We need a camera-carrying collaborative robot arm with six axes. The buyers are public test institutes (crash, rail and materials labs) that order through framework tenders, about 1,000 arms a year. They place a high-speed camera near a test, film, and move to the next view with people around. Reach is 922 mm from shoulder to last axis. Payload is 5 kg including bracket, camera and lens, centred up to 100 mm beyond the tool flange. Joints run at 180°/s and swing at least 140° each way. Views must repeat within ±0.05 mm, and the framing must hold with the power off. With the camera on, two people have to lift it, so 27 kg at most.

It stands upright on their pedestals: 170 mm round top, four M8 on a 132 mm circle, and two 6 mm pins on that circle, each 12° on from one of two opposite bolts. The tool flange is ISO 9409-1-50-4-M6, because cameras are tendered separately, with 24 V at 1.5 A beside it. Our first camera is 100 x 136 x 108 mm, with four M4 threads in its top at 80 x 94 mm. It hangs at 26° to the flange, as on their present rigs, and has two 6 mm leads to hold. Our control box stands apart and has one six-pole M23 plug: 48 V drive power (15 A, 30 A for 2 s), a safety line that drops in a stop, a logic line, a common return and a two-wire bus.

The halls are dusty, get hosed near the rigs and run from 0 to 40 °C, so IP54. It must take an emergency stop at 2 g with full payload, and a 200 N push on any cover. Tenders score repair by the institute's own technicians, so the arm's electronics must be reachable with hand tools while the arm stays up. We machine, weld, paint and assemble here; outside firms do castings, forgings, extrusions, sheet metal, plastics, rubber, gears, grinding and circuit boards.

The designer's answer:

## What each joint has to hold

The worst held pose is level and stretched, with the wrist turned so that the payload lies farthest out. From estimated weights, J2 carries J3 (4.5 kg at 0.42 m), the upper tube (1 kg at 0.21), elbow and forearm (1.3 kg at 0.53), J4 (1.5 kg at 0.82), the last two joints with the flange (3.3 kg at 0.86) and the payload (5 kg at 1.04). That is 12.1 kg m x 9.81 = 119 N m; a payload 40 mm aside adds 1.

A 2 g stop makes the payload 5 x 3 x 9.81 = 147 N, so I use 150 N, 100 mm beyond the flange. With the arm's own mass stopping too, J2 would see about 310 N m, but its brake slips at 296, so I take 300 N m for J2 and the foot.

| Joint | Must hold | Rated / peak | Brake holds |
|---|---|---|---|
| J1 | no weight when upright | 135 / 150 N m | 222 N m |
| J2 | 119 N m | 135 / 150 | 222 |
| J3 | 52 | 135 / 150 | 222 |
| J4 | 13.3, with 5 kg 40 mm aside | 14 / 28 | 40 |
| J5 | 10.2 | 14 / 28 | 40 |
| J6 | 2, with 5 kg 40 mm aside | 14 / 28 | 40 |

## Where the axes go

J1 is upright and J2 crosses it 155 mm above the pedestal. The upper arm is 420 mm, the forearm 400 and the step from J4 to J6 102, which add up to 922. The upper tube runs 138 mm to one side of J1 and the forearm 22 mm to the other, so the two tubes pass with 77 mm between their skins.

| Choice | Taken | Alternative and why it loses |
|---|---|---|
| Reducer | strain wave, 101:1 | A planetary with 3 arcmin of play moves the camera 0.8 mm at 922 mm |
| Wrist joints | a small size | Three large ones add 9 kg at about 0.85 m: 75 N m more, 194 on J2 |
| J3 | same as J1 and J2 | One 1.5 kg lighter saves J2 only 6 N m, and adds a third family of pieces |
| Wiring | through the axes | An outside hose pays out 350 mm round a 115 mm joint in a 350° turn, and can snag |

## One joint, built in two sizes

From the front, each joint has an output flange, reducer, frameless motor, brake, two encoders, drive board and cap. The large motor gives 1.8 x 101 x 0.75 = 136 N m. Its size 25 reducer bears 140 N m on average and 204 at peak. In the wrist the size 14 reducer sets the limit at 14 N m; the motor could give more.

The brake sits on the motor shaft, where 2.2 N m is enough. In a stop it slips at 2.2 x 101 / 0.75 = 296 N m on the reducer, under the 369 allowed. In the wrist it is 54 against 70.

One encoder reads the motor. The other reads the output through a tube down the hollow shaft, so it sees the reducer's wind-up. At 19 bits one count is 0.011 mm at 922 mm.

## Castings for the turns, tubes for the runs

The housings, elbow and base are wider inside than at their openings: a large housing's port is 104 mm wide behind an 84 mm neck. A steel core can't be drawn out of that. Gravity die casting with a sand core makes it, and the seats are then machined. A thousand arms a year need 8,000 castings; whether the dies pay is still to be quoted.

The upper tube is 86 x 3 mm. At its inner end it sees about 280 N m in a stop: 280,000 / 15,700 mm³ = 18 MPa, or 26 MPa at its O-ring groove. With the 5 kg payload hanging at 922 mm, its bending lowers the camera by about 0.15 mm. The forearm is 80 x 3 mm.

| Pieces | Material | Process |
|---|---|---|
| Base, housings, elbow | A356 | gravity die cast, machined, painted |
| Upper and forearm tubes | 6061-T6 | sawn, machined, painted |
| Tube ends, front and rear flanges, tool flange | 6061-T6 | turned, drilled; rear flanges also milled |
| Output flanges | 7075-T6 | turned, drilled |
| Motor shafts | 42CrMo4 | turned, milled, ground |
| Cable tubes | stainless 304 | drawn tube, ends turned |
| Caps, collars | ABS | injection moulded |
| Cap discs; gaskets | PC; EPDM foam | die cut |
| Joint rings; slide rings | NBR; PTFE | moulded; turned |
| Boards | FR4 | etched, placed |
| Base cover | 5052-H32 | laser cut, countersunk |
| Camera bracket | 6061-T6 | milled, anodised |

Reducers, motors, brakes, encoders, bearings, shaft seals, plugs and sockets are bought. An anodiser is still to be found, or the bracket painted here.

As cast or milled, the base and all four pieces of the camera bracket have edges that can cut whoever lifts the arm or sets the camera. Chamfers of 0.5 mm break the foot's lower rim, the bracket plate's upper rim and both rims of the cable bar and the camera plate. All their other edges within reach, such as those of the wedge, the ears and the bolt pockets, are filed back by 0.5 mm before paint or anodising; the model shows these sharp.

## Keeping spray out of a turning gap

Each output plugs into the neighbouring link and is held by radial screws: sixteen M4 in a large joint, eight M3 in a small one. A rubber ring stretched over them hides and seals the heads. Its lip is bent back 0.5 mm by a PTFE ring in the housing, which closes the 0.3 mm running gap. Caps sit on a foam gasket squeezed from 2 to 1.3 mm. A lip on each cap enters a bored seat, so a sideways push goes into the housing, and the board's posts only keep the cap from tipping.

## Wires through six joints

The M23 socket at the back of the base feeds six wires that run from board to board; a lead of four goes on through J6 to the tool board. Drive power has 1.5 mm² as far as J3, and 0.5 mm² behind a 5 A fuse from there. The bores are 13 and 7.5 mm.

In each joint the lead is gripped at both ends and twists only in between. At 175° a wire on the wall of the large bore needs up to 1.5 mm more length, and the lead has 2 mm of slack. There are no hard stops, so the controller must guard the wires; that guard is still to be written and tried.

J2 and J3 lifting at full speed take (119 + 52) x 3.14 / 0.75 / 48 = 14.9 A before electrical losses. The 30 A allowance covers such a move, but not every axis at full torque and speed.

## The camera end

The tool plate is separate from the flange body, so that the 24 V board on its back can be plugged in before the plate goes home. A milled wedge sets the 26°. Three screws in the bracket's ears release wedge and camera, and bare the flange screws. A bar clamps the two camera leads.

## Building and repairing it

Each joint is built and tested on the bench without its cap. The arm then goes together upward from the base, with the finished plugs passed through each port. The inlet is wired through a hatch in the foot. Caps go on once all is plugged in. To reach a drive board, a technician peels off a disc, undoes three screws and lifts the cap; the arm stays up.

## Against the brief

| Target | Verdict |
|---|---|
| 922 mm reach | Met: 420 + 400 + 102 |
| 5 kg, 100 mm out | To be tested: J2's torque suffices (120 of 135), but J4's 13.3 of 14 rests on estimated weights: the wrist must be weighed, and J4 given a larger reducer if it goes over. Motor heat is unproven, and the output bearings' tilting load, 300 N m on J1's in a stop, must be checked against the maker's limit |
| 180°/s | To be tested: the large motor's back-voltage is 0.13 x 317 rad/s = 41 V of 48 |
| People around | Not met yet: at full stretch and speed J2 alone gives the arm 0.5 x 12 x 3.14² = 59 J, and J3 turning with it adds more. Near people it needs safety-rated limits on speed and force, which will slow its moves there; they are still to be worked out, and contact forces measured on a first arm, before any goes to a buyer |
| 140° each way | Met by the joints: 175°, elbow 160°, though pedestal and camera block some poses; wire life to be tested |
| ±0.05 mm | To be tested |
| Holds without power | Not met yet: brakes hold 222 and 40 N m, but the arm can sag a little before they close. They must close while the motors still hold; in a power cut that takes a reserve of charge in the control box, ahead of the contacts that open in a stop, still to be sized and housed before release |
| 27 kg | Met with the first camera: 23.9 kg. A full 5 kg payload makes it about 26.4, too close to call until an arm is weighed |
| Pedestal, tool flange, camera mount and leads | Met: foot 149 mm across on 170, M8 and pins on 132; M6 on 50; M4 at 80 x 94; grooves 5 mm deep grip the 6 mm leads |
| Control box supply | To be tested: the M23 socket is rated 28 A against 30 A for 2 s, so its maker must allow that or the drives be capped lower; full power on all axes at once is not available |
| 24 V, 1.5 A | To be tested for heat in the closed flange |
| IP54, 0 to 40 °C | To be tested |
| 2 g stop, 200 N push | To be tested; the upper tube sees 26 MPa |
| Access with hand tools | Met for the boards: three screws bare each drive board, and the tool board comes off with its plate. The inlet's wiring is reached only from under the foot, with the arm down; the buyers must say if that will do |

These weak spots stay open:
- At full stretch, J2 has 31 N m left to accelerate upward. Over about 12 kg m² that takes more than a second to reach full speed. If buyers find that slow, J2 needs a stronger motor.
- Drawing an output flange strips off its encoder ring, which must then be shimmed and bonded again; the institutes are to be asked whether their technicians can.
- M3 x 6 and M3 x 8 screws sit close together in a large joint and can be swapped; either still holds, by at least 3.6 mm of thread.
- Pilots have 0.03 mm of play and dowels 0.1, so a link refitted to its output flange can move the view by up to 2.7 mm at 922 mm. A way to set the joint's zero again must be worked out.

The model below has neither the reserve of charge nor the limits near people yet.

design.py (build123d, millimetres) builds the pieces and their assembly, and ends with product, the parts list, where each made piece names the folder of its shop programs. Part 1 of 3:

FILE: design.py
"""Six-axis collaborative arm, 5 kg and 922 mm, carrying a high-speed camera on an angled bracket."""
import functools
import math
from types import SimpleNamespace as Sizes

from build123d import *


# ---------------------------------------------------------------- axes and pose
SHOULDER_HEIGHT, UPPER_ARM, FOREARM = 155, 420, 400
UPPER_SIDE, FORE_SIDE, WRIST_SIDE = 138, -22, 104   # upper tube, forearm and J5, beside J1
WRIST_REACH, FLANGE_REACH = 102, 100                # J4 to J6 along J5; J5 to the flange face
UPPER_LEAN, FORE_LEAN, WRIST_LEAN = -34, 45, 90     # degrees from upright, toward +x
TOOL_SWING = 26                                     # J6 from plumb, and the bracket's wedge
JOINT_RANGE, ELBOW_RANGE, JOINT_SPEED, RATIO = 175, 160, 180, 101

# ---------------------------------------------------------------- fits
PILOT_PLAY, PIN_PLAY, BOND_PLAY, TUBE_PLAY = 0.03, 0.02, 0.06, 0.2
PIN_PRESS, BUSH_PRESS, RING_PRESS = 0.02, 0.06, 0.1  # dowels in reamed holes; polymer bushes; PTFE rings
JOURNAL, STRETCH = 0.01, 0.022                      # k5 under a bearing; a rubber ring's share
SEAT_PRESS, LAND_STEP = 0.03, 0.1                   # on the cable tube's end; a seal's land under the bearing that passes over it
BUSH_PLAY, DISC_FLOAT = 0.14, 0.5                   # 0.07 is left once the bush is pressed in; the brake disc's end play each way
CORD, GLAND, GROOVE_W = 1.5, 1.2, 2                 # O-rings: squeezed by a fifth, their groove three quarters full
LEAD, STOCK, CAST_ROOT = 0.4, 1.5, 1.6              # lead-in chamfer; stock on castings, and their inside corners
PITCH = {2: 0.4, 2.5: 0.45, 3: 0.5, 4: 0.7, 5: 0.8, 6: 1, 8: 0.5, 20: 1.5, 42: 1}   # fine from 8 on: sockets and lens
CLEARANCE = {2: 2.4, 2.5: 2.9, 3: 3.4, 4: 4.5, 5: 5.5, 6: 6.6, 8: 9}
CAP_HEAD = {2: 3.8, 2.5: 4.5, 3: 5.5, 4: 7, 5: 8.5}  # ISO 4762
HEX_KEY = {2: 1.5, 2.5: 2, 3: 2.5, 4: 3, 5: 4, 6: 4}
SUNK_HEAD = 2.24                                    # ISO 10642, times the thread
EDGE = 0.5                                          # chamfer on rims of the base and the bracket that a hand can reach

# ---------------------------------------------------------------- joint modules
# A module stands on z: 0 is the housing's front face, the cap is at +z and the side port at +x.
# A pair is (from, to) along z; a bearing or seal is (bore, outside, width); an O-ring is (bore, cord); a spring is (fitted, free, newtons).
LARGE = Sizes(
    name="Large", d=115, port_d=114, port_z=62, blend=8, band=9,
    rim_z=103, top_z=138, cap_edge=9, disc_d=86,
    # spigot and output flange
    spigot_d=106, socket_d=96, ledge_d=84, tuck=3, ledge_z=-10, screw=4, count=16, rim_screw=12,
    dowel=(3, 10), dowel_r=44.5, dowel_angle=5, flange_screw=16, flange_seat=-5.5, cable_tube=(13, 17), tube_seat=15, slide_d=112,
    # inside of the casting
    wall=4, port_wall=5, web=(42, 52), sleeve_d=94, sleeve_z=76, lug_w=10,
    # hat-type strain wave reducer, size 25: 12 M4 on 102 into the housing, 16 M4 on 77 at the output
    gear_d=110, bolts=12, bolt_r=51, bolt=35, spline_d=86, spline_r=38.5, spline=(3, 13), flex_d=63.6, race_d=88,
    race=(14, 34), brim_d=88, brim_z=37, cam=(4, 9, 13), cam_screw=(3, 10), cam_r=13.5,
    cam_seal=(38, 48, 4), cam_seal_z=-2, spline_ring=(67, 1.5), brim_ring=(91, 1.5),
    # motor, shaft and bearings
    stator_d=85, coil_d=81, air_d=56, iron=(45, 69), coils=(40.5, 73.5), rotor_bore=32,
    front_bearing=(35, 47, 7), front_z=32.5, seal=(35, 42, 4), seal_z=26.5, front_boss=54, pilot=2,
    rear_bearing=(25, 37, 7), rear_z=71, rear_boss=44, spring=(1.6, 2.8, 180), rear_d=102, rear_t=5, rear_r=47, rear_screw=12,
    shaft_bore=18, bush=(16, 19, 8), hub_d=24, flats=22.5, tail_d=22, tail_z=96.5,
    # brake, encoders and boards
    brake_d=64, brake_t=13, brake_r=28, brake_screw=(3, 16), brake_seat=10, brake_disc=48, brake_hub=30,
    ring_d=(31, 44), ring_z=100, post=3, post_af=5.5, post_r=38, low_post=20, board_post=25, low_stud=6, cap_screw=8,
    board_d=98, reader_hole=18, wire_r=50.5, bend=7.5, phase_wire=2, lead_r=37.5, lead_hole=8, lead_slot=5,
    line_plug=(5.2, 10.2, 17.5), motor_plug=(5.4, 12.4, 15), hub_plug=(15, 0), side_plug_r=35.5, notch_r=41,
    # N m at the joint: 1.8 from the motor, through 101:1 at 75 %; the reducer bears 140 on average, 204 at peak,
    # and 369 in an emergency stop, in which the brake loads it with 296
    rated=135, peak=150)
SMALL = Sizes(
    name="Small", d=78, port_d=77, port_z=47, blend=6, band=7,
    rim_z=76, top_z=107, cap_edge=6, disc_d=58,
    # spigot and output flange
    spigot_d=68, socket_d=60, ledge_d=48, tuck=2.5, ledge_z=-8, screw=3, count=8, rim_screw=10,
    dowel=(2.5, 8), dowel_r=26.5, dowel_angle=11, flange_screw=12, flange_seat=-4.5, cable_tube=(7.5, 10.5), tube_seat=9, slide_d=74,
    # inside of the casting
    wall=3.5, port_wall=4.5, web=(30, 36), sleeve_d=60, sleeve_z=53, lug_w=8,
    # hat-type strain wave reducer, size 14: 8 M3 on 64 into the housing, 8 M3 on 44 at the output
    gear_d=70, bolts=8, bolt_r=32, bolt=25, spline_d=50, spline_r=22, spline=(2.5, 8.5), flex_d=35.6, race_d=54,
    race=(9.5, 24), brim_d=53, brim_z=26, cam=(3, 6, 9), cam_screw=(2, 6), cam_r=7.75,
    cam_seal=(22, 28, 4), cam_seal_z=-2.5, spline_ring=(38, 0.8), brim_ring=(56, 1),
    # motor, shaft and bearings
    stator_d=52, coil_d=49, air_d=30, iron=(35.5, 47.5), coils=(32, 51), rotor_bore=20,
    front_bearing=(20, 27, 4), front_z=27.5, seal=(20, 26, 4), seal_z=22, front_boss=32, pilot=1.5,
    rear_bearing=(17, 26, 5), rear_z=49.5, rear_boss=30, spring=(1.2, 1.9, 65), rear_d=68, rear_t=4, rear_r=31, rear_screw=10,
    shaft_bore=11.5, bush=(10, 12, 6), hub_d=16, flats=14.5, tail_d=14, tail_z=68.5,
    # brake, encoders and boards
    brake_d=39, brake_t=10, brake_r=17, brake_screw=(2, 12), brake_seat=8, brake_disc=28, brake_hub=20,
    ring_d=(20, 29), ring_z=71, post=2.5, post_af=5, post_r=25, low_post=15, board_post=20, low_stud=3.5, cap_screw=6,
    board_d=66, reader_hole=13, wire_r=33.5, bend=5.5, phase_wire=1.2, lead_r=23, lead_hole=6, lead_slot=3,
    line_plug=(7.2, 8.9, 14.5), motor_plug=(4.6, 8.4, 14.5), hub_plug=(11.5, 300), side_plug_r=22, notch_r=26.5,
    # N m at the joint: the motor would give 21; the reducer bears 14 on average, 36 at peak,
    # and 70 in an emergency stop, in which the brake loads it with 54
    rated=14, peak=28)
RIM_SLOPE, TOP_SLOPE, CAP_DRAFT, BOSS_ROOT = 21, 5, 0.75, 0.8
CAP_WALL, CAP_ROOF, LIP_DEPTH, LIP_PLAY = 3.4, 2.8, 3, 0.1
RIM_LAND, SEAT_DEPTH, SEAT_ROOT = 2, 6.5, 2.5                            # the housing's seat for the cap's lip
RECESS, DISC_T, GASKET_T, GASKET_GAP = 1.8, 0.5, 2, 1.3
SEAM_AT, SEAM_W, SEAM_DEPTH, MARK_D, MARK_DEPTH = 4, 0.8, 0.6, 2.5, 1.2  # the fine groove beside each large joint ring; zero marks
LEDGE_T, BOARD_T, SPACER, HIGH_POST, HIGH_STUD, BOSS_FLOOR = 5, 1.6, 3, 18, 6, 2.4
RUNNING_GAP, SLIDE_PLAY = 0.3, 0.6                                       # joint ring to housing; slide ring to spigot
# The joint ring's lip: the depth of its root, its root and tip in width, its lean, its room to bend, and how far it is drawn into the slide ring
SEAL_ROOT, SEAL_FOOT, SEAL_TIP, SEAL_LEAN, SEAL_ROOM, SEAL_PRESS = 2.5, 1.4, 1.1, 1.8, 1, 0.5
LUG_ANGLE, POST_ANGLE, READER_ANGLE, READER_SCREW, RING_HUB = 45, 60, 30, 6, 1.5
MOTOR_SHIM, OUTPUT_SHIM, READ_GAP = 0.5, 0.8, 0.4                        # the shims are picked to give each encoder this gap within 0.05
SHOULDER_SUNK, SHAFT_CLEAR = 2, 1                                        # the shaft's shoulder inside the brake; its tail and bush from the output ring and its shim
GRIP_LENGTH, GRIP_RIM, GRIP_FLAT, GRIP_PRESS, GRIP_SQUEEZE = 5, 1.5, 0.7, 0.3, 0.1   # wire grips; they squeeze their wires by a tenth each way
MOTOR_ANGLE, BRAKE_ANGLE, ENCODER_ANGLE, PLUG_ASIDE, LINE_NOTCH, LEAD_NOTCH = 120, 202, 240, 6, 10, 7
CONTROL_PLUG, BRAKE_PLUG, ENCODER_PLUG = SMALL.line_plug, (4.5, 6, 8), (3.7, 10.6, 6)
POWER_PINS = dict(hub=(2, 5, 1.8), side=(2, 5, 1.8), motor=(3, 3.5, 1.9))   # poles, pitch and holes of the XT30 and MR30 sockets
POWER_WIRE, LINE_WIRE, TOOL_WIRE, SIGNAL_WIRE = 2.2, 1.4, 1.2, 1         # 1.5, 0.5, 0.25 and 0.14 mm2
BEND, WIRE_GAP, BUNDLE_ASIDE = 3.4, 0.15, 2.3                            # bend radius in diameters; between wires; two bundles off their middle
# What passes J1 and J2, J3 to J5, and J6; a bundle is (wire, side by side, layers, off the middle)
POWER_LEAD, LINE_LEAD, TOOL_LEAD = ((POWER_WIRE, 2, 1, -BUNDLE_ASIDE), (LINE_WIRE, 2, 2, BUNDLE_ASIDE)), ((LINE_WIRE, 3, 2, 0),), ((TOOL_WIRE, 2, 2, 0),)
BASE_PORT, ARM_PORT, FORE_PORT = 67, 60, 46                              # axis to the port's shoulder
PITCH_PORT = WRIST_SIDE - FORE_SIDE - SMALL.port_z - SMALL.band
ROLL_PORT = WRIST_REACH - SMALL.port_z - SMALL.band
ARM_TUCK = 1                                                             # under the collars

for J in (LARGE, SMALL):
    J.mouth_d, J.room_d, J.pilot_d = J.gear_d + 0.4, J.d - 2 * J.wall, J.coil_d + 1
    J.front_end = J.front_z + J.front_bearing[2]
    J.brake_z = J.sleeve_z + J.rear_t
    J.reader_z = J.brake_z + J.low_post
    J.board_z = J.brake_z + J.board_post
    J.boss_z = J.board_z + BOARD_T + HIGH_POST
    J.land_d, J.cap_seat = J.seal[0] - LAND_STEP, J.d - 2 * RIM_LAND
    J.shoulder_z, J.hub_z = J.brake_z + J.brake_t - SHOULDER_SUNK, J.tail_z - RING_HUB
    J.bush_z = J.hub_z - OUTPUT_SHIM - SHAFT_CLEAR - J.bush[2]
    J.motor_shim, J.output_shim = (J.tail_d, J.brake_hub, MOTOR_SHIM), (J.tube_seat, J.bush[1] - 1, OUTPUT_SHIM)
    J.rim_start, J.bolt_start = 180 / J.count, LUG_ANGLE + 180 / J.bolts
    J.dowel_depth = 0.6 * J.dowel[1]
    J.web_thread, J.lug_thread = J.web[1] - J.web[0] + 2, J.rear_screw - J.rear_t + 1.5
    J.motor_plug_r = J.wire_r - 2 * BEND * J.phase_wire
    J.signal_plug_r = J.wire_r - 10

# ---------------------------------------------------------------- base
FOOT_D, FOOT_H, CONE_H, BASE_WALL = 149, 14, 74, 5
BASE_H = SHOULDER_HEIGHT - LARGE.port_z - LARGE.band
BOLT_R, BOLT_SEAT, SCOOP_R, SCOOP_OPEN = 66, 18, 7, 120                  # four M8 on a 132 circle
SPOT_D, SPOT_R, SCOOP_FLOOR = 18, BOLT_R + 0.75, BOLT_SEAT + STOCK       # spot faces for ISO 7089 or ISO 7092 washers
PIN_D, PIN_ASIDE, PIN_DEPTH = 6, 12, 9
MARK_Z = 77.5
PAD_ANGLE, PAD_R, PAD_W, PAD_H, PAD_ROUND = 135, 72, 40, 59, 4
PAD_FRONT, PAD_WALL, PAD_CORE_ROUND = 8, 6, 2                            # the pad is cored from inside: its threaded wall, its sides and roof, and the pocket's corners
INLET_R, INLET_Z, INLET_SPOT, INLET_THREAD, INLET_STUD = 69.5, 39, 30, 20, 13        # the spot face takes the socket's hexagon and its O-ring
FLOOR_T, HATCH_D, COVER_D, COVER_PLAY, COVER_T, COVER_SUNK = 8, 70, 104, 1, 3, 3.5   # the hatch in the foot, through which the inlet is wired
COVER_RING, COVER_SCREW, COVER_SCREWS, COVER_SCREW_R, COVER_THREAD, COVER_BOSS = (76, 2), (3, 8), 6, 45, 6, (9, 14)

# ---------------------------------------------------------------- tubes, collars and elbow
UPPER_D, FORE_D, TUBE_WALL, TUBE_EDGE = 86, 80, 3, 1.2
PLUG_LENGTH, PLUG_WALL, TUBE_SCREW, TUBE_SCREWS, TUBE_SCREW_AT = 24, 5, (3, 8), 4, 12
TUBE_PIN, TUBE_PIN_AT = (4, 8), 4                                        # clocks the upper tube
PORT_RING = (93, 1)                                                      # seals each tube end on its port's ledge, behind the screws
UPPER_LENGTH = UPPER_ARM - 2 * (ARM_PORT + LARGE.band + LARGE.tuck)
COLLAR_D, COLLAR_TIP, COLLAR_SKIRT, COLLAR_H, COLLAR_WALL = 115, 92, 10, 24, 2.2
COLLAR_BORE, COLLAR_SLEEVE, COLLAR_RING_AT = 86.6, (1.5, 7), 9           # a sleeve, wall and length, grips an O-ring on the tube
ELBOW_R, ELBOW_END, ELBOW_WALL = 80, 88, 4.5
ELBOW_DROP = UPPER_SIDE - LARGE.port_z - FORE_SIDE
ELBOW_ROWS = (112, 105, 98, 92, 86, 82, 80)                              # diameters at even steps round the bend
FORE_LENGTH = FOREARM - ELBOW_END - FORE_PORT
FORE_SEAT, FORE_PLAY = 74.5, 0.1                                         # the tube's bored end, into which J4's housing is bonded

# ---------------------------------------------------------------- tool flange: ISO 9409-1-50-4-M6
TOOL_D, TOOL_PILOT, TOOL_PROUD, TOOL_T = 74, 63, 6, 19
TOOL_R, TOOL_RECESS, TOOL_RECESS_DEPTH, TOOL_DOWEL, TOOL_DOWEL_DEPTH, TOOL_THREAD = 25, 31.5, 6, 6, 7, 10
FACE_Z = SMALL.port_z - FLANGE_REACH
TOOL_SCREW_Z, TOOL_SCREW_ANGLE = 13, 15
TOOL_ROOM, TOOL_BOARD_D, TOOL_BOARD_R = 51, 49, 20
TOOL_PIN_R, TOOL_PIN_ANGLE = 28, 60                                      # clocks the plate in the body
TOOL_BOARD_THREAD, TOOL_SCREW_THREAD = 6.5, 7.5
OUTLET_Z, OUTLET_ANGLE, OUTLET_THREAD, OUTLET_STUD = -18, 310, 8, 8
OUTLET_FLAT, OUTLET_SUNK, TOOL_RING_Z = 13, 0.7, 16.4                    # seats of the socket's seal and of the plate's
TOOL_LINE_PLUG, TOOL_IO_PLUG = (4.5, 10, 8), (4.5, 14, 8)
# Slack that lets the plate be plugged in outside the body: each loop is a row of (radius, degrees)
LINE_LOOP, LINE_LOOP_ANGLE, LINE_LOOP_Z, LINE_LOOP_BEND = ((8, 150), (17, 210)), 253, -14.3, 4.8
OUTLET_LOOP, OUTLET_LOOP_R, OUTLET_LOOP_Z = ((-7, 66), (10, 270)), 15.5, -17.4

# ---------------------------------------------------------------- bracket and camera
PLATE_W, PLATE_L, PLATE_T, PLATE_SUNK, PLATE_ROUND, PLATE_CORNER = 84, 94, 12, 4, 22, 5
PLATE_ASIDE, PLATE_HOLES_X, PLATE_HOLES_Y = 3, (-33, -8, 21), 39
EAR_T, EAR_R, EAR_DROP, EAR_RUN, EAR_ROOT = 10, 8, 8, 34, 4
BAR_W, BAR_T, BAR_L, BAR_GROOVE = 22, 11, 70, 7
WEDGE_D, WEDGE_H, WEDGE_ASIDE, WEDGE_SCREW_R = 70, 35, 5, 20
EAR_THREAD, WEDGE_THREAD, WEDGE_PLAY, BAR_GROOVE_DEPTH = 11, 11.5, 0.1, 5
CHANNEL_W, CHANNEL_DEPTH = 8, 7                     # the leads' ways through the wedge
EAR_PIN, EAR_PIN_THREAD, EAR_PIN_HEAD = (6, 16), (5, 9.5), (10, 4.5)        # a shoulder screw in the far ear
EAR_PIN_Y, EAR_PIN_DROP, EAR_PIN_DEPTH, EAR_PIN_TAPPED = 12, 5, 5.8, 11     # its shoulder seats in the wedge, and its head stays clear of the ear
MOUNT_L, MOUNT_W, MOUNT_T, MOUNT_CORNER, MOUNT_INSET, HEAD_SUNK = 94, 108, 10, 3, 7, 5
CAMERA_L, CAMERA_W, CAMERA_H, CAMERA_NOSE = 100, 136, 108, 7
LENS_ROWS = ((84, 8), (80, 16), (82, 34), (74, 46), (70, 50), (77, 62))  # diameter, and how far it reaches
GLASS_D, GLASS_BACK = 46, 12
LENS_THREAD, LENS_THREAD_LENGTH = 42, 6             # M42 x 1 lens mount
VENTS, VENT_PITCH = (24, 42, 44, 44, 44, 44, 42, 24), 7
FAN_SCREWS, FRONT_SCREWS, NOSE_SCREWS, CAMERA_HEAD = (50, 58), (126, 98), (70, 70), 5   # how far apart the camera's own screws stand, and their heads

UP, DOWN = (Align.CENTER, Align.CENTER, Align.MIN), (Align.CENTER, Align.CENTER, Align.MAX)
X, Y, Z = Vector(1, 0, 0), Vector(0, 1, 0), Vector(0, 0, 1)


# ================================================================ helpers
def sin(degrees):
    return math.sin(math.radians(degrees))


def cos(degrees):
    return math.cos(math.radians(degrees))


def tan(degrees):
    return math.tan(math.radians(degrees))


def polar(r, angle, z=0.0):
    return Vector(r * cos(angle), r * sin(angle), z)


def around(count, start=0.0):
    return [start + k * 360 / count for k in range(count)]


def axial(r, count, start, z, way=1):
    """Places on a circle whose z looks along +z (way 1) or -z."""
    return [Location(Plane(polar(r, a, z), x_dir=polar(1, a), z_dir=Z * way)) for a in around(count, start)]


def radial(d, count, start, z):
    """Places on a cylinder whose z looks outward."""
    return [Location(Plane(polar(d / 2, a, z), x_dir=Z, z_dir=polar(1, a))) for a in around(count, start)]


def frame(origin, z_dir, x_dir):
    return Location(Plane(origin, x_dir=x_dir, z_dir=z_dir))


def sloped(z, angle):
    """A plane through the axis at z that rises toward the side port."""
    return Plane((0, 0, z), x_dir=(cos(angle), 0, sin(angle)), z_dir=(-sin(angle), 0, cos(angle)))


def steps(start, *rows, lead=LEAD, inside=False, least=0.4):
    """Corner points (r, z) of a stepped wall from z = start; rows are (diameter, end). Each outer corner has a lead-in, which leaves the least shoulder or none."""
    way, points, z = (1 if inside else -1), [], start
    for k, (d, end) in enumerate(rows):
        r = d / 2
        gaps = [way * (rows[i][0] / 2 - r) if 0 <= i < len(rows) else d for i in (k - 1, k + 1)]
        first, last = (lead if gap > lead + least else gap for gap in gaps)
        points += [(r + way * first, z), (r, z + first)] if first > 0.1 else [(r, z)]
        points += [(r, end - last), (r + way * last, end)] if last > 0.1 else [(r, end)]
        z = end
    return [p for k, p in enumerate(points) if not k or math.dist(p, points[k - 1]) > 0.01]


def bores(start, *rows, lead=LEAD):
    return steps(start, *rows, lead=lead, inside=True)


def half(outside, inside=None):
    """The half section between two walls, or between one wall and the axis."""
    inside = inside or [(0, outside[0][1]), (0, outside[-1][1])]
    with BuildSketch(Plane.XZ) as section:
        Polygon(*outside, *inside[::-1], align=None)
    return section.sketch


def outline(corners, plane):
    """A polygon of corners (x, y, radius)."""
    with BuildSketch(plane) as sketch:
        Polygon(*[(x, y) for x, y, _ in corners[::-1]], align=None)
        for x, y, radius in corners:
            if radius:
                fillet(sketch.vertices().sort_by_distance((x, y, 0))[0], radius)
    return sketch.sketch


def ring_walls(bore, d, start, end, lead=0.2):
    return steps(start, (d, end), lead=lead), bores(start, (bore, end), lead=lead)


def turned(outside, inside=None):
    with BuildPart() as piece:
        revolve(half(outside, inside), Axis.Z)
    return piece.part


def hole(d, depth):
    Cylinder(d / 2, depth, align=DOWN, mode=Mode.SUBTRACT)


def tapped(d, depth):
    hole(d, depth)
    hole(d - PITCH[d], depth + 2 * PITCH[d])


def ring_groove(bore, z):
    """The groove for an O-ring that seals in this bore."""
    add(turned(*ring_walls(bore - 2 * GLAND, bore + 2, z - GROOVE_W / 2, z + GROOVE_W / 2, 0)), mode=Mode.SUBTRACT)


def face_gland(ring):
    """Bore, outside and depth of the groove for an O-ring in a face."""
    (bore, cord), wide = ring, GROOVE_W / CORD * ring[1]
    return bore + cord - wide, bore + cord + wide, GLAND / CORD * cord


def face_groove(ring, z, way):
    """That groove in a face at z; the metal lies toward way."""
    bore, d, deep = face_gland(ring)
    add(turned(*ring_walls(bore, d, *sorted((z, z + way * deep)), 0)), mode=Mode.SUBTRACT)


def countersunk(d, depth):
    r, head = CLEARANCE[d] / 2, SUNK_HEAD * d / 2
    add(turned([(r, -depth), (r, r - head), (head + 1, 1)]), mode=Mode.SUBTRACT)


def counterbored(d, sunk, depth):
    hole(CLEARANCE[d], depth)
    hole(CAP_HEAD[d] + 1, sunk)


def break_rims(piece):
    """Chamfers the upper and lower rims of a flat piece."""
    rows = piece.edges().group_by(Axis.Z)
    chamfer([*rows[0], *rows[-1]], EDGE)


# ================================================================ spigots: z = 0 is the front face of the module that plugs in
def rim_places(J, d=None):
    return radial(d or J.spigot_d, J.count, J.rim_start, 0.2 - J.band / 2)


def dowel_place(J):
    return Pos(polar(J.dowel_r, J.dowel_angle, J.ledge_z))


def spigot_walls(J, tuck):
    return steps(-J.band, (J.spigot_d, tuck), lead=0.5)[1:], bores(J.ledge_z, (J.socket_d, tuck), lead=0.5)[1:]


def cut_spigot(J, place, tuck=None):
    """Machines a spigot: outside for the rubber ring, a socket with a ledge for the output flange, screw and dowel holes."""
    tuck = tuck or J.tuck
    outside, inside = spigot_walls(J, tuck)
    with Locations(place):
        add(turned([(J.d, -J.band), (J.d, tuck + 99)], [(J.spigot_d / 2, -J.band), *outside[1:], (0, tuck), (0, tuck + 99)]), mode=Mode.SUBTRACT)
        add(turned([(J.socket_d / 2, J.ledge_z), *inside[1:]]), mode=Mode.SUBTRACT)
    with Locations(*[place * p for p in rim_places(J)]):
        countersunk(J.screw, (J.spigot_d - J.socket_d) / 2 + 1)
    with Locations(place * dowel_place(J)):
        hole(J.dowel[0] + 0.1, LEDGE_T + 1)


def cut_seam(place, d):
    """The fine groove beside a large joint ring, in a neck of diameter d."""
    z = -LARGE.band - SEAM_AT
    add(place * turned(*ring_walls(d - 2 * SEAM_DEPTH, d + 3, z, z + SEAM_W, 0)), mode=Mode.SUBTRACT)


def plug_screw_places(tube_d):
    """Screws of a tube whose end lies at z = 0 and which runs toward +z."""
    return radial(tube_d, TUBE_SCREWS, 45, TUBE_SCREW_AT)


def plug_diameter(tube_d):
    return tube_d - 2 * TUBE_WALL - TUBE_PLAY


FORE_PLUG_BORE = FORE_D - 2 * TUBE_WALL - 2 * PLUG_WALL
WRIST_PLUG_D = FORE_SEAT - FORE_PLAY


def cut_fore_plug(place, d):
    """Machines a plug for the forearm tube, from z = 0 of place."""
    wall = [(d / 2, 0), *steps(0, (d, PLUG_LENGTH), lead=0.5)[2:]]
    with Locations(place):
        add(turned([(FORE_D, 0), (FORE_D, PLUG_LENGTH + 99)], [*wall, (0, PLUG_LENGTH), (0, PLUG_LENGTH + 99)]), mode=Mode.SUBTRACT)
    with Locations(*[place * p for p in plug_screw_places(FORE_D)]):
        hole(TUBE_SCREW[0], TUBE_WALL + PLUG_WALL + 1)


# ================================================================ housings
def port_place(J, port):
    return frame((port + J.band, 0, J.port_z), X, Z)


def fore_port_place():
    return frame((FORE_PORT, 0, SMALL.port_z), X, Z)


def lug_places(J, z):
    return axial(J.rear_r, 4, LUG_ANGLE, z)


def bolt_places(J, z):
    return axial(J.bolt_r, J.bolts, J.bolt_start, z, -1)


@functools.cache
def tee(d, port_d, port_z, blend):
    """Barrel and side port, blended, and longer at all three ends than any housing."""
    with BuildPart() as skin:
        with Locations((0, 0, port_z)):
            Cylinder(d / 2, 2 * d, rotation=(0, 0, 180))
        with BuildSketch(Plane.YZ):
            with Locations((0, port_z)):
                Circle(port_d / 2)
        extrude(amount=1.2 * d)
        fillet(skin.edges().filter_by(GeomType.BSPLINE), blend)
    return skin.part


def housing_room(J, neck_x, neck_d, stock=0.0):
    """The hollow of a housing: reducer room, stator sleeve, pocket with four lugs, and the way to the port."""
    bore = [(J.mouth_d / 2 - stock, -20), (J.mouth_d / 2 - stock, J.web[0] - 2 * stock)]
    if stock:
        bore += [(J.mouth_d / 2 - 2 * stock, J.web[0] - stock), (J.pilot_d / 2 - stock, J.web[0] - stock), (J.pilot_d / 2 - stock, J.top_z + 20)]
    else:
        bore += bores(J.web[0], (J.stator_d + BOND_PLAY, J.iron[1]), (J.pilot_d, J.top_z + 20))[:3] + [(J.pilot_d / 2, J.iron[1]), (J.pilot_d / 2, J.top_z + 20)]
    sleeve_top = J.sleeve_z + STOCK
    with BuildPart() as room:
        with Locations((0, 0, J.web[1])):
            Cylinder(J.room_d / 2, J.top_z + 20 - J.web[1], align=UP, rotation=(0, 0, 180))
        fillet(room.edges().sort_by(Axis.Z)[0], 2)
        with BuildPart(mode=Mode.PRIVATE) as way:
            with Locations(frame((0, 0, J.port_z), X, Y)):
                Cylinder(J.port_d / 2 - J.port_wall, neck_x, align=UP)
                Cylinder(neck_d / 2, 1.3 * J.d, align=UP)
            with Locations((0, 0, J.web[1])):
                Cylinder(J.mouth_d / 2 + J.wall - 0.7, J.web[1], align=DOWN, rotation=(0, 0, 180), mode=Mode.SUBTRACT)
        add(way.part)
        with BuildSketch(Plane.XZ) as sleeve:
            Polygon((0, 0), (J.sleeve_d / 2 + 3, 0), (J.sleeve_d / 2 + 3, J.web[1]), (J.sleeve_d / 2, J.web[1]), (J.sleeve_d / 2, sleeve_top), (0, sleeve_top), align=None)
            fillet(sleeve.vertices().sort_by_distance((J.sleeve_d / 2, J.web[1], 0))[0], 2.4)
        revolve(axis=Axis.Z, mode=Mode.SUBTRACT)
        with BuildSketch(Plane.XY.offset(sleeve_top)):
            with PolarLocations(J.rear_r, 4, LUG_ANGLE):
                RectangleRounded(2 * (J.room_d / 2 - J.rear_r) + 5, J.lug_w, 2)
        extrude(amount=J.web[1] - 1 - sleeve_top, mode=Mode.SUBTRACT)
        aside = math.degrees(math.asin(J.lug_w / J.sleeve_d))
        roots = [polar(J.sleeve_d / 2, a + side * aside, J.sleeve_z - 5) for a in around(4, LUG_ANGLE) for side in (-1, 1)]
        fillet([room.edges().filter_by(Axis.Z).sort_by_distance(root)[0] for root in roots], CAST_ROOT)
        revolve(half(bore), Axis.Z)
    return room.part


def housing_neck(J, port):
    """Where the port's hollow narrows, and to what diameter."""
    return (port - 2 * LEDGE_T + 4, FORE_PLUG_BORE) if port == FORE_PORT else (port + J.band + J.ledge_z - LEDGE_T, J.ledge_d)


def cap_seat(J):
    """The bore under the rim that takes the cap's lip."""
    with BuildPart() as seat:
        Cylinder(J.cap_seat / 2, J.top_z, align=UP, rotation=(0, 0, 180))
        split(bisect_by=sloped(J.rim_z, RIM_SLOPE).offset(-SEAT_DEPTH))
        fillet(seat.edges().filter_by(GeomType.ELLIPSE), SEAT_ROOT)
    return seat.part


def housing(J, port, tuck=None):
    with BuildPart() as piece:
        add(tee(J.d, J.port_d, J.port_z, J.blend))
        split(bisect_by=Plane.XY)
        split(bisect_by=sloped(J.rim_z, RIM_SLOPE), keep=Keep.BOTTOM)
        add(housing_room(J, *housing_neck(J, port)), mode=Mode.SUBTRACT)
        # seats for the cap, the slide ring and the rear flange
        add(cap_seat(J), mode=Mode.SUBTRACT)
        revolve(half(bores(0, (J.slide_d, J.tuck), (J.d, J.d))[:2] + [(J.slide_d / 2, J.tuck)]), Axis.Z, mode=Mode.SUBTRACT)
        with Locations((0, 0, J.sleeve_z)):
            Cylinder(J.rear_d / 2 + 0.5, STOCK + 1, align=UP, mode=Mode.SUBTRACT)
        with Locations(*bolt_places(J, J.web[0])):
            tapped(J.screw, J.web_thread)
        with Locations(*lug_places(J, J.sleeve_z)):
            tapped(J.screw, J.lug_thread)
        if port == FORE_PORT:
            cut_fore_plug(fore_port_place(), WRIST_PLUG_D)
        else:
            cut_spigot(J, port_place(J, port), tuck)
    return piece.part


def make_turret_housing():
    with BuildPart() as piece:
        add(housing(LARGE, BASE_PORT))
        cut_seam(port_place(LARGE, BASE_PORT), LARGE.port_d)
    return piece.part


def make_arm_housing():
    return housing(LARGE, ARM_PORT, ARM_TUCK)


def make_wrist_1_housing():
    return housing(SMALL, FORE_PORT)


# the zero mark of J5 lies in the middle of the blend under the port
WRIST_MARK = frame((SMALL.d / 2 + SMALL.blend, 0, SMALL.port_z - SMALL.port_d / 2 - SMALL.blend), X - Z, X + Z) * Pos(0, 0, -SMALL.blend)


def make_wrist_2_housing():
    with BuildPart() as piece:
        add(housing(SMALL, PITCH_PORT))
        with Locations(WRIST_MARK * Pos(0, 0, 1)):
            hole(MARK_D, MARK_DEPTH + 1)
    return piece.part


def make_wrist_3_housing():
    return housing(SMALL, ROLL_PORT)


# ================================================================ base
BASE_SPIGOT = Pos(0, 0, BASE_H + LARGE.band)
BASE_SEAM_D = LARGE.d - 2 * (BASE_H - SEAM_AT - CONE_H) * tan(2)
INLET_PLACE = frame(polar(INLET_R, PAD_ANGLE, INLET_Z), polar(1, PAD_ANGLE), polar(1, PAD_ANGLE + 90))
BASE_PINS = [polar(BOLT_R, a + PIN_ASIDE) for a in around(2, 90)]


def cover_screw_places(z):
    return axial(COVER_SCREW_R, COVER_SCREWS, 15, z, -1)


def scoop(z, grow):
    """Section of the four bolt pockets."""
    r, lean, far = SCOOP_R + grow, SCOOP_OPEN / 2, 30
    touch = (BOLT_R - r * sin(lean), r * cos(lean))
    end = (touch[0] + far * cos(lean), touch[1] + far * sin(lean))
    with BuildSketch(Plane.XY.offset(z)) as section:
        with BuildLine():
            ThreePointArc(touch, (BOLT_R - r, 0), (touch[0], -touch[1]))
            Polyline(touch, end, (FOOT_D, end[1]), (FOOT_D, -end[1]), (end[0], -end[1]), (touch[0], -touch[1]))
        make_face()
    return section.sketch


def inlet_pad(start=0.0, front=0.0, wall=0.0):
    """The pad for the inlet socket, or with its walls the pocket behind it."""
    with BuildPart() as pad:
        for z in (start, PAD_H - wall):
            with BuildSketch(Plane(origin=(0, 0, z), x_dir=polar(1, PAD_ANGLE), z_dir=Z)):
                RectangleRounded(PAD_R - front - z * tan(2), PAD_W - 2 * wall - 2 * z * tan(2), PAD_CORE_ROUND if wall else PAD_ROUND, align=(Align.MIN, Align.CENTER))
        loft(ruled=True)
        fillet(pad.faces().sort_by(Axis.Z)[-1].edges(), CAST_ROOT if wall else PAD_ROUND - 1)
    return pad.part


def base_skin(under=0.0, over=0.0):
    top = BASE_H + LARGE.band + LARGE.tuck + over
    with BuildPart() as pocket:
        loft([scoop(SCOOP_FLOOR, 0), scoop(BASE_H, 1.3)], ruled=True)
    with BuildPart() as skin:
        revolve(half([(FOOT_D / 2 + under * tan(2), -under), (FOOT_D / 2 - FOOT_H * tan(2), FOOT_H), (LARGE.d / 2, CONE_H), (LARGE.d / 2 - (top - CONE_H) * tan(2), top)]), Axis.Z)
        add(inlet_pad())
        with PolarLocations(0, 4):
            add(pocket.part, mode=Mode.SUBTRACT)
    return skin.part


def base_room():
    """The hollow of the base, which reaches into the inlet's pad, and leaves a lug under each bolt, and a floor with a hatch and a boss for each screw of its cover."""
    ledge = BASE_H + LARGE.band + LARGE.ledge_z - LEDGE_T
    with BuildPart() as lug:
        extrude(scoop(-30, BASE_WALL + 1), amount=BASE_H + 30)
    with BuildPart() as room:
        revolve(outline([(0, BASE_H + 40, 0), (LARGE.ledge_d / 2, BASE_H + 40, 0), (LARGE.ledge_d / 2, ledge, 0), (LARGE.ledge_d / 2 + 4, ledge, 2 * CAST_ROOT),
                         (LARGE.d / 2 - BASE_WALL - 1, CONE_H - 3, 0), (FOOT_D / 2 - BASE_WALL - 2, FOOT_H, 0), (FOOT_D / 2 - BASE_WALL - 2, FLOOR_T, 2 * CAST_ROOT),
                         (HATCH_D / 2, FLOOR_T, CAST_ROOT), (HATCH_D / 2, -20, 0), (0, -20, 0)], Plane.XZ), Axis.Z)
        with PolarLocations(0, 4):
            add(lug.part, mode=Mode.SUBTRACT)
        with Locations(*cover_screw_places(COVER_BOSS[1])):
            Cylinder(COVER_BOSS[0] / 2, COVER_BOSS[1], align=UP, mode=Mode.SUBTRACT)
        fillet(room.edges(Select.NEW).group_by(Axis.Z)[0], CAST_ROOT)
        add(inlet_pad(INLET_Z - INLET_SPOT / 2, PAD_FRONT, PAD_WALL))
    return room.part


def make_base():
    with BuildPart() as piece:
        add(base_skin())
        add(base_room(), mode=Mode.SUBTRACT)
        cut_spigot(LARGE, BASE_SPIGOT)
        cut_seam(BASE_SPIGOT, BASE_SEAM_D)
        with BuildSketch(Plane.XY.offset(BOLT_SEAT)):
            with PolarLocations(SPOT_R + SPOT_D / 2, 4):
                SlotCenterToCenter(SPOT_D, SPOT_D)
        extrude(amount=BASE_H, mode=Mode.SUBTRACT)
        with Locations(*axial(BOLT_R, 4, 0, BOLT_SEAT)):
            hole(CLEARANCE[8], BOLT_SEAT)
        with Locations(*[frame(p, -Z, X) for p in BASE_PINS]):
            hole(PIN_D, PIN_DEPTH)
        with Locations(INLET_PLACE):
            Cylinder(INLET_SPOT / 2, FOOT_D / 2 - INLET_R, align=UP, mode=Mode.SUBTRACT)
            hole(INLET_THREAD, INLET_STUD + 3)
        # chamfer on the foot's lower rim
        add(turned([(FOOT_D / 2 + 1, -1), (FOOT_D / 2 + 1, EDGE + 1)], [(FOOT_D / 2 - EDGE - 1, -1)]), mode=Mode.SUBTRACT)
        # seat of the cover
        Cylinder((COVER_D + COVER_PLAY) / 2, COVER_SUNK, align=UP, mode=Mode.SUBTRACT)
        face_groove(COVER_RING, COVER_SUNK, 1)
        with Locations(*cover_screw_places(COVER_SUNK)):
            tapped(COVER_SCREW[0], COVER_THREAD)
        with Locations(*radial(LARGE.d, 1, 0, MARK_Z)):
            hole(MARK_D, MARK_DEPTH)
    return piece.part


def make_base_cover():
    with BuildPart() as piece:
        Cylinder(COVER_D / 2, COVER_T, align=UP)
        with Locations(*cover_screw_places(0)):
            countersunk(COVER_SCREW[0], COVER_T + 1)
    return piece.part


# ================================================================ elbow and tubes
ELBOW_PLUG = frame((ELBOW_END, 0, -ELBOW_DROP), X, Y)
ELBOW_SEAM_D = (LARGE.port_d + ELBOW_ROWS[0]) / 2


def elbow_bend(wall=0.0):
    """The bend from the J3 output to the forearm, or with a wall its hollow."""
    rows = [(Vector(0, 0, -LARGE.band - (wall and LEDGE_T + 1)), -Z, LARGE.port_d)]
    for k, d in enumerate(ELBOW_ROWS):
        turn = 90 * k / (len(ELBOW_ROWS) - 1)
        rows.append((Vector(ELBOW_R * (1 - cos(turn)), 0, ELBOW_R * (1 - sin(turn)) - ELBOW_DROP), Vector(sin(turn), 0, -cos(turn)), d))
    rows = rows[:1] + rows[1 + bool(wall):] + ([] if wall else [(ELBOW_PLUG.position, X, FORE_D)])
    with BuildPart() as bend:
        for centre, way, d in rows:
            with BuildSketch(Plane(centre, x_dir=Y, z_dir=way)):
                Circle(d / 2 - wall)
        loft()
    return bend.part


def elbow_room():
    with BuildPart() as room:
        add(elbow_bend(ELBOW_WALL))
        with Locations((0, 0, LARGE.ledge_z - LEDGE_T - 2)):
            Cylinder(LARGE.ledge_d / 2, 50, align=UP)
        with Locations(ELBOW_PLUG * Pos(0, 0, ELBOW_R - ELBOW_END - 2)):
            Cylinder(FORE_PLUG_BORE / 2, PLUG_LENGTH + 40, align=UP)
        fillet([e for e in room.edges().filter_by(GeomType.BSPLINE) if e.is_closed], CAST_ROOT)
    return room.part


def elbow_skin(stock=0.0):
    with BuildPart() as skin:
        add(elbow_bend())
        with Locations((0, 0, -LARGE.band)):
            Cylinder(LARGE.spigot_d / 2 + STOCK, LARGE.band + LARGE.tuck + stock, align=UP)
        with Locations(ELBOW_PLUG):
            Cylinder(plug_diameter(FORE_D) / 2 + STOCK, PLUG_LENGTH + stock, align=UP)
    return skin.part


def make_elbow():
    with BuildPart() as piece:
        add(elbow_skin())
        add(elbow_room(), mode=Mode.SUBTRACT)
        cut_spigot(LARGE, Location())
        cut_seam(Location(), ELBOW_SEAM_D)
        cut_fore_plug(ELBOW_PLUG, plug_diameter(FORE_D))
    return piece.part


def tube_ends(length):
    return [Location(), frame((0, 0, length), -Z, X)]


UPPER_WALLS = steps(0, (UPPER_D, UPPER_LENGTH)), bores(0, (UPPER_D - 2 * TUBE_WALL, UPPER_LENGTH))
FORE_WALLS = (steps(0, (FORE_D, FORE_LENGTH))[:2] + steps(0, (FORE_D, FORE_LENGTH), lead=TUBE_EDGE)[2:],
              bores(0, (FORE_D - 2 * TUBE_WALL, FORE_LENGTH - PLUG_LENGTH - 1), (FORE_SEAT, FORE_LENGTH)))


TUBE_PIN_PLACE = radial(UPPER_D - 0.2, 1, 0, TUBE_PIN_AT)[0]
TUBE_SLOT, TUBE_SLOT_AT = TUBE_PIN[0] + BOND_PLAY, TUBE_PIN_AT + 0.5
FORE_SCREWS = [end * p for end in tube_ends(FORE_LENGTH) for p in plug_screw_places(FORE_D)]


def make_upper_tube():
    with BuildPart() as piece:
        revolve(half(*UPPER_WALLS), Axis.Z)
        # a slot at each end takes the pin
        with BuildSketch(Plane.YZ):
            with Locations((0, 0), (0, UPPER_LENGTH)):
                SlotCenterToCenter(2 * TUBE_SLOT_AT, TUBE_SLOT, rotation=90)
        extrude(amount=UPPER_D, mode=Mode.SUBTRACT)
        with Locations(*tube_ends(UPPER_LENGTH)):
            ring_groove(COLLAR_BORE, COLLAR_RING_AT)
    return piece.part


def make_forearm_tube():
    with BuildPart() as piece:
        revolve(half(*FORE_WALLS), Axis.Z)
        with Locations(*FORE_SCREWS):
            countersunk(TUBE_SCREW[0], TUBE_WALL + 1)
    return piece.part


PORT_RING_R, PORT_RING_Z = LARGE.socket_d / 2 - GROOVE_W / CORD * PORT_RING[1], LARGE.ledge_z + face_gland(PORT_RING)[2]
TUBE_END_WALLS = ([(PORT_RING_R, LARGE.ledge_z), (PORT_RING_R, PORT_RING_Z), *steps(PORT_RING_Z, (LARGE.socket_d - PILOT_PLAY, LARGE.tuck), (plug_diameter(UPPER_D), LARGE.tuck + PLUG_LENGTH))],
                  bores(LARGE.ledge_z, (UPPER_D - 2 * TUBE_WALL - 2 * PLUG_WALL, LARGE.tuck + PLUG_LENGTH)))


def rim_thread_depth(J):
    return J.rim_screw - (J.spigot_d - J.socket_d) / 2 + 2 * PITCH[J.screw]


def cut_plug_holes(J):
    """Threads for the radial screws, and the dowel's seat, in what plugs into a spigot."""
    with Locations(*rim_places(J, J.socket_d)):
        tapped(J.screw, rim_thread_depth(J))
    with Locations(dowel_place(J) * Rot(180, 0, 0)):
        hole(J.dowel[0] - PIN_PRESS, J.dowel_depth)


def make_tube_end():
    with BuildPart() as piece:
        revolve(half(*TUBE_END_WALLS), Axis.Z)
        cut_plug_holes(LARGE)
        with Locations(Pos(0, 0, LARGE.tuck) * TUBE_PIN_PLACE):
            hole(TUBE_PIN[0] - PIN_PRESS, TUBE_WALL + PLUG_WALL + 1)
    return piece.part


COLLAR_OUTSIDE = [(COLLAR_D / 2, 0), (COLLAR_D / 2 - COLLAR_SKIRT * tan(1), COLLAR_SKIRT), (COLLAR_TIP / 2, COLLAR_H)]


def collar_inside():
    r, (wall, length), draft = COLLAR_BORE / 2, COLLAR_SLEEVE, 0.05
    low = COLLAR_H - length
    with BuildPart() as body:
        revolve(outline([(0, COLLAR_H, 0), (r - draft, COLLAR_H, 0), (r + draft, low + 1, 0), (r + 0.5, low, 0), (r + wall, low, 0), (r + wall + 3 * draft, COLLAR_H - COLLAR_WALL, 0.6),
                         (COLLAR_D / 2 - COLLAR_WALL - COLLAR_SKIRT * tan(1), COLLAR_SKIRT - 0.8, 3), (COLLAR_D / 2 - COLLAR_WALL, 0, 0), (0, 0, 0)], Plane.XZ), Axis.Z)
    return body.part


def make_collar():
    """Covers the screws of the upper arm, and slides back along the tube to bare them."""
    with BuildPart() as piece:
        revolve(half(COLLAR_OUTSIDE), Axis.Z)
        add(collar_inside(), mode=Mode.SUBTRACT)
    return piece.part


# ================================================================ caps and seals
def post_places(J, z):
    return axial(J.post_r, 3, POST_ANGLE, z)


def reader_places(J, z):
    """The encoder board has posts of its own, which the cap doesn't load."""
    return axial(J.post_r, 3, READER_ANGLE, z)


def cap_rim(J):
    return sloped(J.rim_z, RIM_SLOPE).offset(GASKET_GAP)


def cap_body(J, wall=0.0, roof=0.0):
    """The cap's outside, or with a wall and a roof its inside, running on below the rim."""
    top, low, r = sloped(J.top_z, TOP_SLOPE).offset(-roof), J.rim_z - 40, J.d / 2 - wall
    with BuildPart() as body:
        with Locations((0, 0, low)):
            Cone(r + 40 * tan(CAP_DRAFT), r - 60 * tan(CAP_DRAFT), 100, align=UP, rotation=(0, 0, 180))
        split(bisect_by=top, keep=Keep.BOTTOM)
        fillet(body.faces().sort_by(Axis.Z)[-1].edges(), J.cap_edge - wall)
        with Locations(top.offset(-RECESS)):
            Cone(J.disc_d / 2 + 0.2 + 0.7 * roof, J.disc_d / 2 + 0.2 + 0.7 * roof + 2 * RECESS * tan(30), 2 * RECESS, align=UP, mode=Mode.SUBTRACT)
    return body.part


def cap_outside(J):
    """The outside with the three screw wells, which the disc hides."""
    well = CAP_HEAD[J.post] / 2 + 0.4
    with BuildPart() as body:
        add(cap_body(J))
        with Locations(*post_places(J, J.boss_z + BOSS_FLOOR)):
            Cone(well, well + 20 * tan(1), 20, align=UP, mode=Mode.SUBTRACT)
    return body.part


def cap_inside(J):
    """The inside with the three bosses; each has a hole, and a rim that finds its standoff."""
    boss, nest = CAP_HEAD[J.post] / 2 + 2.1, J.post_af / 2 / cos(30) + 0.1
    with BuildPart() as body:
        add(cap_body(J, CAP_WALL, CAP_ROOF))
        with Locations(*post_places(J, J.boss_z - 1)):
            Cone(boss, boss + 20 * tan(1), 20, align=UP, mode=Mode.SUBTRACT)
        fillet(body.edges(Select.NEW).filter_by(GeomType.ELLIPSE), BOSS_ROOT)
        with Locations(*post_places(J, J.boss_z - 1)):
            Cone(nest + 0.3, nest, 1, align=UP)
        with Locations(*post_places(J, J.boss_z)):
            Cone(CLEARANCE[J.post] / 2 + 0.04, CLEARANCE[J.post] / 2, BOSS_FLOOR, align=UP)
    return body.part

def cap_lip(J):
    """The outside of the lip, which passes a push on the cap to the housing."""
    root, draft = (J.cap_seat - LIP_PLAY) / 2, (GASKET_GAP + LIP_DEPTH) * tan(1)
    with BuildPart() as body:
        for rise, r in ((GASKET_GAP, root), (LEAD - LIP_DEPTH, root - draft), (-LIP_DEPTH, root - draft - LEAD)):
            with BuildSketch(sloped(J.rim_z + rise / cos(RIM_SLOPE), RIM_SLOPE)):
                Ellipse(r / cos(RIM_SLOPE), r)
        loft(ruled=True)
    return body.part


def cap(J):
    with BuildPart() as piece:
        add(cap_outside(J))
        split(bisect_by=cap_rim(J))
        add(cap_lip(J))
        add(cap_inside(J), mode=Mode.SUBTRACT)
    return piece.part


def make_large_cap():
    return cap(LARGE)


def make_small_cap():
    return cap(SMALL)


def cap_disc(J):
    """Self-adhesive: it seals the screw wells, and is peeled off and renewed when the cap is opened."""
    with BuildPart() as piece:
        Cylinder(J.disc_d / 2, DISC_T, align=UP)
    return piece.part


def make_large_cap_disc():
    return cap_disc(LARGE)


def make_small_cap_disc():
    return cap_disc(SMALL)


def gasket_ellipses(J):
    return [(r / cos(RIM_SLOPE), r) for r in (J.d / 2, J.cap_seat / 2)]


def gasket_place(J):
    return sloped(J.rim_z, RIM_SLOPE).location * Pos(GASKET_GAP / 2 * tan(RIM_SLOPE), 0, 0)


def gasket(J):
    """Self-adhesive closed-cell EPDM foam, which the cap squeezes by a third."""
    outside, inside = gasket_ellipses(J)
    with BuildPart() as piece:
        with BuildSketch():
            Ellipse(*outside)
            Ellipse(*inside, mode=Mode.SUBTRACT)
        extrude(amount=GASKET_T)
    return piece.part


def make_large_gasket():
    return gasket(LARGE)


def make_small_gasket():
    return gasket(SMALL)


def joint_ring_walls(J):
    """It is stretched onto the spigot and lies on its shoulder; its lip leans outward and wipes the slide ring's face."""
    r = round(J.spigot_d * (1 - STRETCH), 1) / 2
    tip = r + SEAL_LEAN + SEAL_TIP
    lip = [(tip + SEAL_ROOM, -RUNNING_GAP), (tip + SEAL_ROOM - 0.2, -SEAL_ROOT), (r + SEAL_FOOT, -SEAL_ROOT), (tip, SEAL_PRESS), (tip - SEAL_TIP, SEAL_PRESS)]
    return steps(-J.band, (J.d + 0.4, -RUNNING_GAP), lead=0.6) + lip, [(r, -J.band), (r, -SEAL_ROOT)]


def make_large_joint_ring():
    return turned(*joint_ring_walls(LARGE))


def make_small_joint_ring():
    return turned(*joint_ring_walls(SMALL))


def slide_ring_walls(J):
    """The dry face for the joint ring's lip, which keeps it on its seat's shoulder when cold has eased its press."""
    return [[(wall[1][0], 0), *wall[2:]] for wall in ring_walls(J.spigot_d + SLIDE_PLAY, J.slide_d + RING_PRESS, 0, J.tuck)]


def make_large_slide_ring():
    return turned(*slide_ring_walls(LARGE))


def make_small_slide_ring():
    return turned(*slide_ring_walls(SMALL))


# ================================================================ made parts of a module
def flange_screw_places(J, z):
    return axial(J.spline_r, J.count, 0, z, -1)


def cam_screw_places(J, z):
    return axial(J.cam_r, 4, 45, z, -1)


def brake_screw_places(J, z):
    return axial(J.brake_r, 3, POST_ANGLE, z)


def output_flange_walls(J):
    end = J.spline[0] + 1.5
    return (steps(J.ledge_z, (J.socket_d - PILOT_PLAY, end)),
            bores(J.ledge_z, (J.tube_seat, J.cam_seal_z), (J.cam_seal[1], J.cam_seal_z + J.cam_seal[2]), (J.flex_d + 1, J.spline[0]), (J.spline_d + PILOT_PLAY, end)))


def output_flange(J):
    with BuildPart() as piece:
        revolve(half(*output_flange_walls(J)), Axis.Z)
        with Locations(*flange_screw_places(J, J.ledge_z)):
            counterbored(J.screw, J.flange_seat - J.ledge_z, J.spline[0] - J.ledge_z + 1)
        cut_plug_holes(J)
    return piece.part


def make_large_output_flange():
    return output_flange(LARGE)


def make_small_output_flange():
    return output_flange(SMALL)


def cable_tube_walls(J):
    """Drawn tube with turned ends: a seat in the output flange; a journal for the bush, and a seat for the encoder ring and its shim."""
    bore, d = J.cable_tube
    return (steps(J.ledge_z, (J.tube_seat + SEAT_PRESS, J.cam_seal_z), (d, J.bush_z - 2), (J.bush[0] - BUSH_PLAY, J.hub_z - OUTPUT_SHIM), (J.tube_seat - BOND_PLAY, J.ring_z), lead=0.15, least=0.2),
            bores(J.ledge_z, (bore, J.ring_z), lead=0.2))


def make_large_cable_tube():
    return turned(*cable_tube_walls(LARGE))


def make_small_cable_tube():
    return turned(*cable_tube_walls(SMALL))


def race_gap(bearing):
    """Outside of a ball bearing's inner ring, and bore of its outer ring."""
    bore, d, _ = bearing
    return bore + 0.32 * (d - bore), d - 0.32 * (d - bore)


def front_flange_walls(J):
    """Where the bearing ends before the pilot does, the pilot is a ring round the motor's coil ends."""
    end = J.web[0] + J.pilot
    recess = [(J.pilot_d, end)] if J.front_end < end else []
    return (steps(J.seal_z, (J.front_boss, J.brim_z - 1.2), (J.brim_d - PILOT_PLAY, J.brim_z), (J.gear_d, J.web[0]), (J.stator_d + BOND_PLAY - PILOT_PLAY, end)),
            bores(J.seal_z, (J.seal[1], J.seal_z + J.seal[2]), (sum(J.front_bearing[:2]) / 2, J.front_z), (J.front_bearing[1], J.front_end), *recess))


def front_flange(J):
    with BuildPart() as piece:
        revolve(half(*front_flange_walls(J)), Axis.Z)
        with Locations(*bolt_places(J, J.brim_z)):
            hole(CLEARANCE[J.screw], J.web[0] - J.brim_z)
    return piece.part


def make_large_front_flange():
    return front_flange(LARGE)


def make_small_front_flange():
    return front_flange(SMALL)


def rear_flange_walls(J):
    return (steps(J.rear_z, (J.rear_boss, J.sleeve_z - 1.5), (J.pilot_d - PILOT_PLAY, J.sleeve_z), (J.rear_d, J.brake_z)),
            bores(J.rear_z, (J.rear_bearing[1], J.rear_z + J.rear_bearing[2] + J.spring[0]), (J.brake_hub + 2, J.brake_z)))


def wire_notch(J):
    """Centre and diameter of the notch through which the line passes the rear flange."""
    return J.wire_r + 0.6 * J.bend, 2.4 * J.bend


def lead_place(J):
    return Pos(polar(J.lead_r, MOTOR_ANGLE, J.brake_z))


def rear_flange(J):
    through = J.brake_z - J.rear_z
    with BuildPart() as piece:
        revolve(half(*rear_flange_walls(J)), Axis.Z)
        with Locations(*lug_places(J, J.brake_z)):
            hole(CLEARANCE[J.screw], through)
        with Locations(*post_places(J, J.brake_z), *reader_places(J, J.brake_z)):
            hole(J.post, through)
        with Locations(*brake_screw_places(J, J.brake_z)):
            hole(J.brake_screw[0], J.rear_t + 1.5)
        with Locations(lead_place(J)):
            hole(J.lead_hole, through)
        # the motor's leads slip in from the edge with their plug on
        with Locations(lead_place(J) * Rot(0, 0, MOTOR_ANGLE)):
            Box(J.rear_d / 2, J.lead_slot, through, align=(Align.MIN, Align.CENTER, Align.MAX), mode=Mode.SUBTRACT)
        with Locations((wire_notch(J)[0], 0, J.brake_z)):
            hole(wire_notch(J)[1], through)
    return piece.part


def make_large_rear_flange():
    return rear_flange(LARGE)


def make_small_rear_flange():
    return rear_flange(SMALL)


def shaft_walls(J):
    return (steps(J.cam[1], (J.land_d, J.front_z - 0.5), (J.front_bearing[0] + JOURNAL, J.front_end), (round(race_gap(J.front_bearing)[0]), J.iron[0]), (J.rotor_bore - BOND_PLAY, J.iron[1]),
                  (math.floor(race_gap(J.rear_bearing)[0]), J.rear_z), (J.rear_bearing[0] + JOURNAL, J.brake_z), (J.hub_d - PILOT_PLAY, J.shoulder_z), (J.tail_d - BOND_PLAY, J.tail_z), lead=0.3),
            bores(J.cam[1], (J.shaft_bore, J.bush_z), (J.bush[1], J.tail_z), lead=0.1)[:-1] + bores(J.bush_z, (J.bush[1], J.tail_z), lead=0.3)[2:])


def cam_thread_depth(J):
    return J.cam_screw[1] - (J.cam[1] - J.cam[0]) + 1


def motor_shaft(J):
    with BuildPart() as piece:
        revolve(half(*shaft_walls(J)), Axis.Z)
        with Locations(*cam_screw_places(J, J.cam[1])):
            tapped(J.cam_screw[0], cam_thread_depth(J))
        # two flats drive the brake's hub
        with Locations((0, 0, J.brake_z)):
            with PolarLocations((J.flats - PILOT_PLAY) / 2, 2):
                Box(5, J.hub_d, J.brake_t, align=(Align.MIN, Align.CENTER, Align.MIN), mode=Mode.SUBTRACT)
    return piece.part


def make_large_motor_shaft():
    return motor_shaft(LARGE)


def make_small_motor_shaft():
    return motor_shaft(SMALL)


def board_notches(J):
    """Centres and radii of the notches in a drive board's edge: the line passes its notch with its plugs on."""
    return [(polar(J.notch_r + LINE_NOTCH, 0), LINE_NOTCH)] + [(polar(J.board_d / 2 + LEAD_NOTCH - 2, a), LEAD_NOTCH) for a in (MOTOR_ANGLE, BRAKE_ANGLE, ENCODER_ANGLE)]


def grip_hole(J):
    """As wide as the cable tube's bore, with two flats that keep the wire grip from turning."""
    bore = J.cable_tube[0]
    with BuildSketch() as section:
        Circle(bore / 2)
        Rectangle(bore - 2 * GRIP_FLAT, bore + 1, mode=Mode.INTERSECT)
        fillet(section.vertices(), 1)
    return section.sketch


def drive_board(J):
    with BuildPart() as piece:
        with BuildSketch():
            Circle(J.board_d / 2)
            add(grip_hole(J), rotation=J.hub_plug[1], mode=Mode.SUBTRACT)
            for centre, radius in board_notches(J):
                with Locations(centre):
                    Circle(radius, mode=Mode.SUBTRACT)
            with PolarLocations(J.post_r, 3, POST_ANGLE):
                Circle(J.post / 2 + 0.1, mode=Mode.SUBTRACT)
            for name, (poles, pitch, d) in POWER_PINS.items() if J is LARGE else ():
                with Locations(Pos(0, 0, -J.board_z - BOARD_T) * plug_places(J)[name]), GridLocations(0, pitch, 1, poles):
                    Circle(d / 2, mode=Mode.SUBTRACT)
        extrude(amount=BOARD_T)
    return piece.part


def make_large_drive_board():
    return drive_board(LARGE)


def make_small_drive_board():
    return drive_board(SMALL)


# ================================================================ bought parts of a module
def make_circular_spline(J):
    with BuildPart() as piece:
        revolve(half(*ring_walls(J.flex_d + 0.4, J.spline_d, *J.spline, 0.3)), Axis.Z)
        face_groove(J.spline_ring, J.spline[0], 1)
        with Locations(*flange_screw_places(J, J.spline[0])):
            hole(J.screw, J.spline[1] - J.spline[0])
    return piece.part


def race_vee(J, gap):
    """The raceway of the crossed rollers."""
    r, middle, size = J.race_d / 2 + gap, sum(J.race) / 2, J.screw * 0.7
    return [(r, middle - size), (r + size, middle), (r, middle + size)]


def make_output_inner_ring(J):
    return turned([(J.race_d / 2, J.spline[1]), *race_vee(J, 0), (J.race_d / 2, J.race[1] - 0.8)], bores(J.spline[1], (J.flex_d + 3, J.race[1] - 0.8)))


def make_output_outer_ring(J):
    with BuildPart() as piece:
        revolve(half(steps(J.race[0], (J.gear_d, J.race[1])), [(J.race_d / 2 + 0.05, J.race[0]), *race_vee(J, 0.05), (J.race_d / 2 + 0.05, J.race[1])]), Axis.Z)
        with Locations(*bolt_places(J, J.race[0])):
            hole(CLEARANCE[J.screw], J.race[1] - J.race[0])
    return piece.part
